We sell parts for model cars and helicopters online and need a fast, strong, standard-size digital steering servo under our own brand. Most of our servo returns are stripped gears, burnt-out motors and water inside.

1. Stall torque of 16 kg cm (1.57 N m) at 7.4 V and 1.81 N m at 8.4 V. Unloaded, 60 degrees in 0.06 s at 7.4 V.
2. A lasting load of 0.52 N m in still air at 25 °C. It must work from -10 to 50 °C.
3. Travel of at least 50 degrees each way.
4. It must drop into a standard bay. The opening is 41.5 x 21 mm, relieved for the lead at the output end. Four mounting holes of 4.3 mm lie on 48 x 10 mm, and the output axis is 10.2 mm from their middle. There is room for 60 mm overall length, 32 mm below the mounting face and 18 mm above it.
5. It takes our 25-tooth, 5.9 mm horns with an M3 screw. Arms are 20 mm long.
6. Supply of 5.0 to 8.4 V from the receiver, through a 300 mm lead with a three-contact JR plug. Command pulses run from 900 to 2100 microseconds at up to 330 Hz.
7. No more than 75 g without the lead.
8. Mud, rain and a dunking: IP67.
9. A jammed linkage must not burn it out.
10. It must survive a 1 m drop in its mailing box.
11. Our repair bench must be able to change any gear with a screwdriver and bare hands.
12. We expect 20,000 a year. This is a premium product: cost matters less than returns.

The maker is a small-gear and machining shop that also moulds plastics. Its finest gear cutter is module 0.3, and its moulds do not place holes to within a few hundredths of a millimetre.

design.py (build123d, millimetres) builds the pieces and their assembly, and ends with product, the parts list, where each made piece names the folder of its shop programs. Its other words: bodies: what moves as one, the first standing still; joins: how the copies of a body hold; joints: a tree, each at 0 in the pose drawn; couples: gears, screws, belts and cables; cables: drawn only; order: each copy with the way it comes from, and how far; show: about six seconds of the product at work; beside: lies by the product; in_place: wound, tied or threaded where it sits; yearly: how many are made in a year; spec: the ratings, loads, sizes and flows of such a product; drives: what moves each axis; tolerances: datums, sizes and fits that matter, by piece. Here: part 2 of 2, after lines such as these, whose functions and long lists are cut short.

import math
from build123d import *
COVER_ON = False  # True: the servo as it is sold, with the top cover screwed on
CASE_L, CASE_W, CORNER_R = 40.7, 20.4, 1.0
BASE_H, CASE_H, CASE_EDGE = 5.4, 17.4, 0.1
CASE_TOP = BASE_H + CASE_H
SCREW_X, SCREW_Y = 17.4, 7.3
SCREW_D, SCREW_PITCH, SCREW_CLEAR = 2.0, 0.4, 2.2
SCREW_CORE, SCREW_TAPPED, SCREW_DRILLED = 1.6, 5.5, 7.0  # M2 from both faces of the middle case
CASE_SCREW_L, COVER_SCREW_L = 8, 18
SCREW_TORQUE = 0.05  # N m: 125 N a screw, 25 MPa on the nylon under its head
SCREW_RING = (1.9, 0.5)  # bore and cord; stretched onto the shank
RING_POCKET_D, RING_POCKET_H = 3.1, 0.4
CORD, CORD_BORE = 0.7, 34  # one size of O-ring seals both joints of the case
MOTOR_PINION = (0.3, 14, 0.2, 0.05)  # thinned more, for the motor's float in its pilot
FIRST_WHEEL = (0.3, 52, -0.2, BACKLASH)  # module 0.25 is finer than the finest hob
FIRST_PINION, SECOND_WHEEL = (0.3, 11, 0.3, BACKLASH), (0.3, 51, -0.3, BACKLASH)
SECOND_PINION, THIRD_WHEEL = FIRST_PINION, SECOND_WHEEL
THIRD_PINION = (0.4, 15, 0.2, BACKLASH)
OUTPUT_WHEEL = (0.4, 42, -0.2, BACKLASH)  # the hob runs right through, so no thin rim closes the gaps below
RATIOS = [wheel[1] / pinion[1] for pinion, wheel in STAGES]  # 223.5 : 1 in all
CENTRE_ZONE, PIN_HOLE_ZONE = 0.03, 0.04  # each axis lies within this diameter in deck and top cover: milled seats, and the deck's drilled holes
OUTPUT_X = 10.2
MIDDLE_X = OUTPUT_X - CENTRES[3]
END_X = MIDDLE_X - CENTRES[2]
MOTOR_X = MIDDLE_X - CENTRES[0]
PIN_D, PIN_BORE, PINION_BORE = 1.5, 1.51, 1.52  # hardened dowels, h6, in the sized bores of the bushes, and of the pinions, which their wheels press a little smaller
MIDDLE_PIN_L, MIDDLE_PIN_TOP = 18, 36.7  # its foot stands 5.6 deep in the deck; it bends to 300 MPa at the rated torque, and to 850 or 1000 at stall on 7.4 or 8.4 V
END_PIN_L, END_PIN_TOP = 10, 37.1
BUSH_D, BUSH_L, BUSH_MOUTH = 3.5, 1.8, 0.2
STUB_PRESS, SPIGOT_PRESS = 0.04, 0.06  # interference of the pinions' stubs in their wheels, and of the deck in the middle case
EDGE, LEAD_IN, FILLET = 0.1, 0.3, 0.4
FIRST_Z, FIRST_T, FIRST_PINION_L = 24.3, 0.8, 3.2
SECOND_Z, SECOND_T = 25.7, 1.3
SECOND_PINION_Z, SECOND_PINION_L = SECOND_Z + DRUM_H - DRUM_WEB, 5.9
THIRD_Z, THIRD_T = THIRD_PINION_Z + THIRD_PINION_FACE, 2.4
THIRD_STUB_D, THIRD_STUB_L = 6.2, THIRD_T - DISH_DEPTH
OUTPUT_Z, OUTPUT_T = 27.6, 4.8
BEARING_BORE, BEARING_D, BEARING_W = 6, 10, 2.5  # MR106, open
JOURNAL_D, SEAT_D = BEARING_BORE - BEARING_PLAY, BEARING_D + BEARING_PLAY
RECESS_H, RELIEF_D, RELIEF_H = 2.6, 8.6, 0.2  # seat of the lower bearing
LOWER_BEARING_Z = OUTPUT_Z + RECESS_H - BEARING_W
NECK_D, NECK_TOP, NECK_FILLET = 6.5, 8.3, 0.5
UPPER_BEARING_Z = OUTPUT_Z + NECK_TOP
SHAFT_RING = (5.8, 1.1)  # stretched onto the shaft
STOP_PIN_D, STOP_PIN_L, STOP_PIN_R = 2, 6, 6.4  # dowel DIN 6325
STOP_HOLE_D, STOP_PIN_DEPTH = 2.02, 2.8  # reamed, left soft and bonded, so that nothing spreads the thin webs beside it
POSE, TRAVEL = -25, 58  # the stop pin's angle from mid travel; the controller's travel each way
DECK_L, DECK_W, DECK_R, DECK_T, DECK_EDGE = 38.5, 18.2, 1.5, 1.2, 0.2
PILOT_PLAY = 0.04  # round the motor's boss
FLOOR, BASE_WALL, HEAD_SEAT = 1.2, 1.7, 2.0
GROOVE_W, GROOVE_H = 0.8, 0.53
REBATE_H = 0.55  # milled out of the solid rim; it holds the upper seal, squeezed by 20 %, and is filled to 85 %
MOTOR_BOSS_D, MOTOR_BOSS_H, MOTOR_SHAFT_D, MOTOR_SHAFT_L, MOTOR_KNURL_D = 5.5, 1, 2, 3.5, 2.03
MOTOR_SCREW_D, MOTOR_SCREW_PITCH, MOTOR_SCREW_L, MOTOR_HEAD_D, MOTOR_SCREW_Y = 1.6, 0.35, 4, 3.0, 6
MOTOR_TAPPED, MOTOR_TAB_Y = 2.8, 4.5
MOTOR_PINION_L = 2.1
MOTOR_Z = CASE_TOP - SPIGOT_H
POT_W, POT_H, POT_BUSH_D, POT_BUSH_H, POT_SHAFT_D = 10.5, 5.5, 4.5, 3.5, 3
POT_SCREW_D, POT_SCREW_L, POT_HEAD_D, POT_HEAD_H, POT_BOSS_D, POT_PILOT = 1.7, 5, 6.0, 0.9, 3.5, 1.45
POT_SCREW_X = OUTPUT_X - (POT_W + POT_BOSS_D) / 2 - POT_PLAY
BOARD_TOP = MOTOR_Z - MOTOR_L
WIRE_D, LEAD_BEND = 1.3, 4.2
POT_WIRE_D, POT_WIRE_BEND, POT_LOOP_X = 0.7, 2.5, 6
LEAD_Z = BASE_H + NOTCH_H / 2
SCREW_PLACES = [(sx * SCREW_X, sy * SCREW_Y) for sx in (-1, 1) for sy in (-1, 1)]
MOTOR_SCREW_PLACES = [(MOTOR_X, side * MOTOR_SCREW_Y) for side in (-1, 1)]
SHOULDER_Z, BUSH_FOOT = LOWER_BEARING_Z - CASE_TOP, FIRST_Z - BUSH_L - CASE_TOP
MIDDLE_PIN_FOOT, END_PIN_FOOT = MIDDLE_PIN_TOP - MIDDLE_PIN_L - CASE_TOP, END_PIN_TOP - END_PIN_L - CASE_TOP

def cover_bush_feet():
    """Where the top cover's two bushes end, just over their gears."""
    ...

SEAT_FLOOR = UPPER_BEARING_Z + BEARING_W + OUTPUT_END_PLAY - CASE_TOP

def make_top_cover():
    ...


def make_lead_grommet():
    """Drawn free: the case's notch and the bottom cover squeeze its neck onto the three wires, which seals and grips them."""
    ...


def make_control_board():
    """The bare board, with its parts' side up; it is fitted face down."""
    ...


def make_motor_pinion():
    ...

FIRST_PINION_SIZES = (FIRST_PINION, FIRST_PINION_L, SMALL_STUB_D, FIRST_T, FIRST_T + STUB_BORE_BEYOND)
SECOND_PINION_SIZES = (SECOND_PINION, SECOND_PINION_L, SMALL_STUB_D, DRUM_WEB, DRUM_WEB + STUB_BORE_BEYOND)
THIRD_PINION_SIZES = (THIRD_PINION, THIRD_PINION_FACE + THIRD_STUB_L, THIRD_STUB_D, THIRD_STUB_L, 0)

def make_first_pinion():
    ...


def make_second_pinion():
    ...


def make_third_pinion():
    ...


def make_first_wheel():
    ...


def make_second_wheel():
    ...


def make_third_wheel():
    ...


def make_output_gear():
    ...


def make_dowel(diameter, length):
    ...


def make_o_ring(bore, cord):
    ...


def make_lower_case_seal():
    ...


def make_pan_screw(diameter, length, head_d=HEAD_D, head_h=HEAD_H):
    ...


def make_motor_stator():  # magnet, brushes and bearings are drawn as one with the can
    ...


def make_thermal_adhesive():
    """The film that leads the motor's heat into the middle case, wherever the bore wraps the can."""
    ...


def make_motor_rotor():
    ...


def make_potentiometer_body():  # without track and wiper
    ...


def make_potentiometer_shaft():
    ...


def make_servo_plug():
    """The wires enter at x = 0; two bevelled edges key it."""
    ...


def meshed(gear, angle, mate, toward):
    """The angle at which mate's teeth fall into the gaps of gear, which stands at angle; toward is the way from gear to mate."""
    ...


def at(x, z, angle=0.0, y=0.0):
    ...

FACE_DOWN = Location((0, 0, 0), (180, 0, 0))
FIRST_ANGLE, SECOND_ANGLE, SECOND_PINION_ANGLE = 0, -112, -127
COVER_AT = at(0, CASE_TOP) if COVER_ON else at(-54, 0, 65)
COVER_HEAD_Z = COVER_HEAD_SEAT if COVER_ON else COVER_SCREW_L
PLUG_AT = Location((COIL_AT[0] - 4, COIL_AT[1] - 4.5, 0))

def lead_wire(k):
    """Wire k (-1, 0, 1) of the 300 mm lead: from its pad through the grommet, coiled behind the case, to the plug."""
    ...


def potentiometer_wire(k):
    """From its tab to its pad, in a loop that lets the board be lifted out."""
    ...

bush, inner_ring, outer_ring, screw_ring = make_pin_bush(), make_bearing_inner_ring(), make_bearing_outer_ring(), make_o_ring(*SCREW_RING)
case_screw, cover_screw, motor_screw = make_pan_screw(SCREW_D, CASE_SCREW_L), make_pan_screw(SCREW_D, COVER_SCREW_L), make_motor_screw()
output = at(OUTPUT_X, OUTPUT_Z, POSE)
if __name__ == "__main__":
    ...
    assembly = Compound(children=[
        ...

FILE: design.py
        at(0, BASE_H - GROOVE_H + CORD / 2) * make_lower_case_seal(),  # Lower case seal-1
        *[at(x, HEAD_SEAT, y=y) * FACE_DOWN * case_screw for x, y in SCREW_PLACES],  # Case screw
        *[at(x, HEAD_SEAT + RING_POCKET_H / 2, y=y) * screw_ring for x, y in SCREW_PLACES],  # Screw O-ring
        at(MOTOR_X, MOTOR_Z) * make_motor_stator(),  # Motor stator-1
        at(MOTOR_X, MOTOR_Z) * make_motor_rotor(),  # Motor rotor-1
        at(MOTOR_X, MOTOR_Z) * make_thermal_adhesive(),  # Thermal adhesive-1
        *[at(x, CASE_TOP + DECK_T, 20, y) * motor_screw for x, y in MOTOR_SCREW_PLACES],  # Motor screw
        at(MOTOR_X, MOTOR_Z + MOTOR_SHAFT_L - MOTOR_PINION_L, meshed(FIRST_WHEEL, FIRST_ANGLE, MOTOR_PINION, 180)) * make_motor_pinion(),  # Motor pinion-1
        at(MIDDLE_X, FIRST_Z - BUSH_L) * bush,  # Pin bush-1
        at(MIDDLE_X, MIDDLE_PIN_TOP - MIDDLE_PIN_L) * make_dowel(PIN_D, MIDDLE_PIN_L),  # Middle pin-1
        at(END_X, END_PIN_TOP - END_PIN_L) * make_dowel(PIN_D, END_PIN_L),  # End pin-1
        at(MIDDLE_X, FIRST_Z, FIRST_ANGLE) * make_first_wheel(),  # First wheel-1
        at(MIDDLE_X, FIRST_Z, meshed(SECOND_WHEEL, SECOND_ANGLE, FIRST_PINION, 0)) * make_first_pinion(),  # First pinion-1
        at(END_X, SECOND_Z, SECOND_ANGLE) * make_second_wheel(),  # Second wheel-1
        at(END_X, SECOND_PINION_Z, SECOND_PINION_ANGLE) * make_second_pinion(),  # Second pinion-1
        at(MIDDLE_X, THIRD_Z, meshed(SECOND_PINION, SECOND_PINION_ANGLE, THIRD_WHEEL, 0)) * make_third_wheel(),  # Third wheel-1
        at(MIDDLE_X, THIRD_Z + THIRD_STUB_L, meshed(OUTPUT_WHEEL, POSE, THIRD_PINION, 180)) * FACE_DOWN * make_third_pinion(),  # Third pinion-1
        output * make_output_gear(),  # Output gear-1
        output * at(STOP_PIN_R, OUTPUT_T - STOP_PIN_DEPTH) * make_dowel(STOP_PIN_D, STOP_PIN_L),  # Stop pin-1
        *[at(OUTPUT_X, z) * inner_ring for z in (LOWER_BEARING_Z, UPPER_BEARING_Z)],  # Bearing inner ring
        *[at(OUTPUT_X, z) * outer_ring for z in (LOWER_BEARING_Z, UPPER_BEARING_Z)],  # Bearing outer ring
        at(OUTPUT_X, UPPER_BEARING_Z + BEARING_W + SHAFT_RING[1] / 2) * make_o_ring(*SHAFT_RING),  # Shaft O-ring-1
        at(OUTPUT_X, MOTOR_Z) * make_potentiometer_body(),  # Potentiometer body-1
        at(OUTPUT_X, MOTOR_Z, POSE) * make_potentiometer_shaft(),  # Potentiometer shaft-1
        at(POT_SCREW_X, MOTOR_Z - POT_H) * FACE_DOWN * make_pan_screw(POT_SCREW_D, POT_SCREW_L, POT_HEAD_D, POT_HEAD_H),  # Potentiometer screw-1
        at(0, BOARD_TOP) * FACE_DOWN * make_control_board(),  # Control board-1
        at(CASE_L / 2, LEAD_Z) * make_lead_grommet(),  # Lead grommet-1
        PLUG_AT * make_servo_plug(),  # Servo plug-1
        COVER_AT * make_top_cover(),  # Top cover-1
        *[COVER_AT * at(x, foot) * bush for x, foot in cover_bush_feet()],  # Pin bush
        *[COVER_AT * at(x, COVER_HEAD_Z, y=y) * cover_screw for x, y in SCREW_PLACES],  # Cover screw
        *[COVER_AT * at(x, COVER_HEAD_Z - RING_POCKET_H / 2, y=y) * screw_ring for x, y in SCREW_PLACES],  # Screw O-ring
    ])


def copies(name, first, last):
    return [f"{name}-{n}" for n in range(first, last + 1)]


def thread(male, d, pitch, start, end):
    return {"male": male, "d": d, "pitch": pitch, "from": list(start), "to": list(end)}


def bought_screw(name, d, pitch, length, start=0.0):
    return {"bought": name, "material": "steel", "finish": "blackened steel", "threads": [thread(True, d, pitch, (0, 0, -start), (0, 0, -length))]}


def hinge(name, body, x, z, **more):
    return {"name": name, "type": "hinge", "on": "case", "moves": body, "at": [x, 0, z], "axis": [0, 0, 1], **more}


def put(names, way, travel, **more):
    return {"put": names if isinstance(names, list) else [names], "from": way, "travel": travel, **more}


ABOVE, BELOW = [0, 0, 1], [0, 0, -1]
GEAR_STEEL = {"material": "case-hardening steel 16MnCr5", "finish": "steel"}
NYLON = {"material": "PA6-GF30", "finish": "black plastic"}
PIN_STEEL = {"material": "bearing steel 100Cr6", "finish": "steel"}
RUBBER = {"material": "rubber NBR", "finish": "black rubber"}
MOTOR = "coreless DC motor 16 x 17.5, 7.4 V, 37100 rpm, stall 10.2 mNm at 5.5 A"
POTENTIOMETER = "servo potentiometer 5k, 220 degrees, flatted 3 mm shaft"
BEARING = "ball bearing MR106 6x10x2.5, open, greased"
GREASE = "synthetic gear grease with PTFE, NLGI 2, -40 to 130 C"  # 0.3 g in all; a film on teeth, pins, thrust faces and O-rings

product = {
    "name": "High-speed digital servo, standard size" + ("" if COVER_ON else ", top cover off"),
    "yearly": 20000,
    "pieces": {
        "Middle case": {"folder": "middle_case", "material": "aluminium 6063-T6", "finish": "#0a9cc4 anodised aluminium",
                        "threads": [thread(False, SCREW_D, SCREW_PITCH, (x, y, z), (x, y, z + way * SCREW_TAPPED)) for x, y in SCREW_PLACES for z, way in ((0, 1), (CASE_H, -1))]},
        "Gear deck": {"folder": "gear_deck", **NYLON},
        "Bottom cover": {"folder": "bottom_cover", **NYLON},
        "Top cover": {"folder": "top_cover", **NYLON},
        "Lead grommet": {"folder": "lead_grommet", **RUBBER},
        "Insulating pad": {"folder": "insulating_pad", "material": "PET", "finish": "white plastic"},
        "Control board": {"folder": "control_board", "material": "FR4", "finish": "green plastic"},
        "Motor pinion": {"folder": "motor_pinion", "material": "brass C360", "finish": "brass"},
        "First wheel": {"folder": "first_wheel", **GEAR_STEEL},
        "First pinion": {"folder": "first_pinion", **GEAR_STEEL},
        "Second wheel": {"folder": "second_wheel", **GEAR_STEEL},
        "Second pinion": {"folder": "second_pinion", **GEAR_STEEL},
        "Third wheel": {"folder": "third_wheel", **GEAR_STEEL},
        "Third pinion": {"folder": "third_pinion", **GEAR_STEEL},
        "Output gear": {"folder": "output_gear", **GEAR_STEEL},
        "Pin bush": {"folder": "pin_bush", "material": "brass C360", "finish": "brass"},
        "Middle pin": {"bought": f"hardened dowel pin {PIN_D} h6 x {MIDDLE_PIN_L}, ground, 60 HRC", **PIN_STEEL},
        "End pin": {"bought": f"hardened dowel pin {PIN_D} h6 x {END_PIN_L}, ground, 60 HRC", **PIN_STEEL},
        "Stop pin": {"bought": f"hardened dowel pin DIN 6325 {STOP_PIN_D}x{STOP_PIN_L}, 60 HRC", **PIN_STEEL},
        "Bearing inner ring": {"bought": BEARING, "material": "bearing steel 100Cr6", "finish": "steel", "grams": 0.3},
        "Bearing outer ring": {"bought": BEARING, "material": "bearing steel 100Cr6", "finish": "steel", "grams": 0.3},
        "Motor stator": {"bought": MOTOR, "material": "steel", "finish": "zinc steel", "grams": 14.5,
                         "threads": [thread(False, MOTOR_SCREW_D, MOTOR_SCREW_PITCH, (0, y, 0), (0, y, -MOTOR_TAPPED)) for _, y in MOTOR_SCREW_PLACES]},
        "Motor rotor": {"bought": MOTOR, "material": "copper", "finish": "copper", "grams": 2.5},
        "Thermal adhesive": {"bought": "heat-conducting silicone adhesive, 1.5 W/mK", "material": "silicone", "finish": "white rubber", "grams": 0.15},
        "Potentiometer body": {"bought": POTENTIOMETER, "material": "PBT-GF30", "finish": "dark grey plastic", "grams": 1.1},
        "Potentiometer shaft": {"bought": POTENTIOMETER, "material": "acetal (POM)", "finish": "black plastic", "grams": 0.2},
        "Servo plug": {"bought": "JR servo plug, 3 contacts at 2.54 mm, on a 300 mm lead of 22 AWG", "material": "PA6", "finish": "black plastic", "grams": 0.7},
        "Shaft O-ring": {"bought": "ORING {}x{}".format(*SHAFT_RING), **RUBBER},
        "Screw O-ring": {"bought": "ORING {:g}x{}".format(*SCREW_RING), **RUBBER},
        "Upper case seal": {"bought": f"O-ring {CORD_BORE} x {CORD} NBR", **RUBBER},
        "Lower case seal": {"bought": f"O-ring {CORD_BORE} x {CORD} NBR", **RUBBER},
        "Case screw": bought_screw(f"pan head screw ISO 7045 M2x{CASE_SCREW_L}, cross recess, thread lock, tightened to {SCREW_TORQUE} N m", SCREW_D, SCREW_PITCH, CASE_SCREW_L),
        "Cover screw": bought_screw(f"pan head screw ISO 7045 M2x{COVER_SCREW_L}, cross recess, thread lock, tightened to {SCREW_TORQUE} N m", SCREW_D, SCREW_PITCH, COVER_SCREW_L),
        "Motor screw": {**bought_screw(f"countersunk screw ISO 7046 M1.6x{MOTOR_SCREW_L}, thread lock", MOTOR_SCREW_D, MOTOR_SCREW_PITCH, MOTOR_SCREW_L, 0.8), "finish": "zinc steel"},
        "Potentiometer screw": bought_screw(f"washer-head screw for plastics {POT_SCREW_D}x{POT_SCREW_L}, cross recess", POT_SCREW_D, -0.6, POT_SCREW_L),
    },
    "bodies": {
        "case": ["Middle case-1"],
        "output": ["Output gear-1", "Stop pin-1", "Bearing outer ring-1", "Bearing inner ring-2", "Shaft O-ring-1", "Potentiometer shaft-1"],
        "third gear": ["Third wheel-1", "Third pinion-1"],
        "second gear": ["Second wheel-1", "Second pinion-1"],
        "first gear": ["First wheel-1", "First pinion-1"],
        "rotor": ["Motor rotor-1", "Motor pinion-1"],
    },
    "joins": [
        ["Gear deck-1", "Middle case-1", "press"],
        ["Pin bush-1", "Gear deck-1", "press"],
        # Gear pins and bearings slide into place and stand on floors and shoulders; the top cover shuts them in
        ["Middle pin-1", "Gear deck-1", "rests"],
        ["End pin-1", "Gear deck-1", "rests"],
        ["Bearing inner ring-1", "Gear deck-1", "rests"],
        ["Bearing inner ring-2", "Output gear-1", "rests"],
        ["Stop pin-1", "Output gear-1", "glue"],  # retaining compound
        *[["Thermal adhesive-1", face, "glue"] for face in ("Motor stator-1", "Middle case-1")],
        ["Motor pinion-1", "Motor rotor-1", "press"],
        *[[f"{gear} pinion-1", f"{gear} wheel-1", "press"] for gear in ("First", "Second", "Third")],
        ["Control board-1", "Motor stator-1", "solder"],
        ["Insulating pad-1", "Bottom cover-1", "glue"],  # by its own adhesive
        *[[bush, "Top cover-1", "press"] for bush in copies("Pin bush", 2, 3)],
        ["Shaft O-ring-1", "Output gear-1", "press"],
        ["Upper case seal-1", "Gear deck-1", "press"],
        *[[ring, screw, "press"] for ring, screw in zip(copies("Screw O-ring", 5, 8), copies("Cover screw", 1, 4))],
    ],
    "joints": [
        # The range is the controller's; with the top cover on, its lugs stop the pin at 90 degrees each way from mid travel
        hinge("output", "output", OUTPUT_X, LOWER_BEARING_Z, range=[-TRAVEL - POSE, TRAVEL - POSE]),
        hinge("third gear", "third gear", MIDDLE_X, THIRD_Z),
        hinge("second gear", "second gear", END_X, SECOND_PINION_Z),
        hinge("first gear", "first gear", MIDDLE_X, FIRST_Z),
        hinge("rotor", "rotor", MOTOR_X, MOTOR_Z),
    ],
    "couples": [
        {"follows": "third gear", "drive": "output", "ratio": -RATIOS[3], "between": ["Third pinion-1", "Output gear-1"]},
        {"follows": "second gear", "drive": "third gear", "ratio": -RATIOS[2], "between": ["Second pinion-1", "Third wheel-1"]},
        {"follows": "first gear", "drive": "second gear", "ratio": -RATIOS[1], "between": ["First pinion-1", "Second wheel-1"]},
        {"follows": "rotor", "drive": "first gear", "ratio": -RATIOS[0], "between": ["Motor pinion-1", "First wheel-1"]},
    ],
    # At 7.4 V, less the drop in lead, plug, bridge and shunt: 5.2 A give 9.6 mN m, x 223.5 x 0.75 (greased) = 1.6 N m at stall.
    # Unloaded the motor turns at about 37,000 rpm: 60 degrees in 0.06 s.
    # Rated, in still air of 25 C: 1.7 A lose 5.3 W in the warm winding; 5 K/W to the can, 0.15 through the adhesive and 12 from the case
    # leave the winding at 116 C and the case at 89 C. In air of 50 C, 0.43 N m last.
    # The controller works out the winding's heat from the shunt and the thermistor at the motor, and cuts the current back at 125 C in the winding
    # or 100 C at the can: after about 2 s of stall. Over 8 A it opens the bridge. The firmware is no part of this design.
    "drives": [{"joint": "output", "by": ["Motor stator-1", "Motor rotor-1"], "rated": 0.52, "peak": 1.57, "speed": 1000, "brake": False}],
    # Supply: 5 to 8.4 V from the receiver or battery, through the plug and the lead (brown ground, red supply, orange pulse) to the board; 5.9 A at stall.
    # Motor: the board's bridge of four MOSFETs drives it from that rail, through the two tabs that are soldered into the board; a 5 milliohm shunt lies in its return.
    # 3.3 V, 20 mA: from the board's regulator to the controller and, by the red and black wires, the potentiometer; its wiper (yellow) goes to the controller's ADC.
    "cables": [
        *[{"d": WIRE_D, "finish": finish, "through": lead_wire(k)} for k, finish in ((-1, "#5a3218 plastic"), (0, "#c0281e plastic"), (1, "#f08018 plastic"))],
        *[{"d": POT_WIRE_D, "finish": finish, "through": potentiometer_wire(k)} for k, finish in ((-1, "black plastic"), (0, "#e8c820 plastic"), (1, "#c0281e plastic"))],
    ],
    "order": [
        *[{"group": f"{gear} gear", "steps": [{"put": [f"{gear} wheel-1"]}, put(f"{gear} pinion-1", way, 8)]} for gear, way in (("First", ABOVE), ("Second", ABOVE), ("Third", BELOW))],
        {"group": "motor", "steps": [{"put": ["Motor stator-1", "Motor rotor-1"]}, put("Motor pinion-1", ABOVE, 5)]},
        {"group": "output", "steps": [{"put": ["Output gear-1"]}, put("Stop pin-1", ABOVE, 10)]},
        {"group": "deck", "steps": [
            {"put": ["Gear deck-1"]},
            put("Pin bush-1", ABOVE, 10),
            put("@First gear", [0, -1, 0], 20, grease=GREASE),
            put(["Middle pin-1", "End pin-1"], ABOVE, 20, grease=GREASE),
            put("@motor", BELOW, 10),
            put(copies("Motor screw", 1, 2), ABOVE, 15),
            put(["Potentiometer body-1", "Potentiometer shaft-1"], BELOW, 30),
            put("Potentiometer screw-1", BELOW, 18)]},
        {"group": "bottom", "steps": [{"put": ["Bottom cover-1"]}, put(["Insulating pad-1", "Lower case seal-1"], ABOVE, 8)]},
        {"group": "top", "steps": [{"put": ["Top cover-1"]}, put(copies("Pin bush", 2, 3), BELOW, 16)]},
        *[{"group": f"cover screw {n}", "steps": [{"put": [f"Cover screw-{n}"]}, put(f"Screw O-ring-{n + 4}", BELOW, 18)]} for n in range(1, 5)],
        {"put": ["Middle case-1"]},
        put("@deck", ABOVE, 22),
        {"put": ["Thermal adhesive-1"], "in_place": "poured"},  # spread in the bore, it fills the gap as the motor goes in
        # The lead is threaded through the grommet, and all six wires are soldered, before the board goes onto the motor's tabs
        put("Lead grommet-1", BELOW, 8),
        put("Control board-1", BELOW, 5),
        put("Servo plug-1", ABOVE, 5),
        put("@bottom", BELOW, 8),
        put(copies("Screw O-ring", 1, 4), BELOW, 4),
        put(copies("Case screw", 1, 4), BELOW, 12),
        put("@Second gear", ABOVE, 14, grease=GREASE),
        put(["Bearing inner ring-1", "Bearing outer ring-1"], ABOVE, 8),
        # The potentiometer is first turned until its wiper reads half the supply; the gear goes on with its stop pin toward the case's end
        put("@output", ABOVE, 12, grease=GREASE),
        put("@Third gear", ABOVE, 18, grease=GREASE),
        put(["Bearing inner ring-2", "Bearing outer ring-2"], ABOVE, 10),
        put("Shaft O-ring-1", ABOVE, 7, grease=GREASE),
        put("Upper case seal-1", ABOVE, 23),
        put("@top", ABOVE, 24),
        *[put(f"@cover screw {n}", ABOVE, 20) for n in range(1, 5)],
    ],
    "beside": [] if COVER_ON else ["Top cover-1", *copies("Pin bush", 2, 3), *copies("Cover screw", 1, 4), *copies("Screw O-ring", 5, 8)],
    "show": [
        {"move": {"output": -POSE}, "seconds": 1},
        {"move": {"output": TRAVEL - POSE}, "seconds": 1.4},
        {"move": {"output": -TRAVEL - POSE}, "seconds": 2.4},
        {"move": {"output": 0}, "seconds": 1.2},
    ],
    # Deck and top cover each have all their seats and their outline cut in one set-up
    "tolerances": {
        "Gear deck": {"datums": [[SCREW_X, DECK_W / 2 - EDGE, 0], [MOTOR_X - (MOTOR_BOSS_D + PILOT_PLAY) / 2, 0, 0]],
                      "features": [{"at": [MIDDLE_X, 0, DECK_T / 2], "size": "js8", "position": CENTRE_ZONE},
                                   {"at": [MIDDLE_X, 0, MIDDLE_PIN_FOOT / 2], "size": "H9", "position": PIN_HOLE_ZONE},
                                   {"at": [END_X, 0, END_PIN_FOOT + 1], "size": "H9", "position": PIN_HOLE_ZONE},
                                   {"at": [OUTPUT_X, JOURNAL_D / 2, SHOULDER_Z + 1], "size": "h7", "position": CENTRE_ZONE}]},
        "Top cover": {"datums": [[0, (CASE_W + DECK_W + 2 * GROOVE_W) / 4, 0], [OUTPUT_X, SEAT_D / 2, SEAT_FLOOR - 1]],
                      "features": [{"at": [OUTPUT_X, SEAT_D / 2, SEAT_FLOOR - 1], "size": "H7"},
                                   *[{"at": [x, 0, foot + BUSH_L / 2], "size": "js8", "position": CENTRE_ZONE} for x, foot in cover_bush_feet()],
                                   {"at": [0, (DECK_W + GROOVE_W) / 2, REBATE_H], "place": 0.03}]},
        "Output gear": {"features": [{"at": [JOURNAL_D / 2, 0, NECK_TOP + 1], "size": "js5"}, {"at": [SEAT_D / 2, 0, RECESS_H / 2], "size": "js6"}]},
        "Pin bush": {"features": [{"at": [0, 0, BUSH_L / 2], "size": "H7", "position": 0.02}]},
        **{f"{gear} pinion": {"features": [{"at": [0, 0, length - 1], "size": "H7", "position": 0.02}, {"at": [0, 0, stub_l / 2], "d": stub_d + STUB_PRESS, "size": "js9"}]}
           for gear, (_, length, stub_d, stub_l, _) in (("First", FIRST_PINION_SIZES), ("Second", SECOND_PINION_SIZES), ("Third", THIRD_PINION_SIZES))},
    },
    "spec": {"grams": 64, "volts": 7.4, "celsius": [-10, 50], "loads": [{"joint": "output", "newton_metres": 1.81}], "mates": [["Output gear-1", "M3"]]},
}
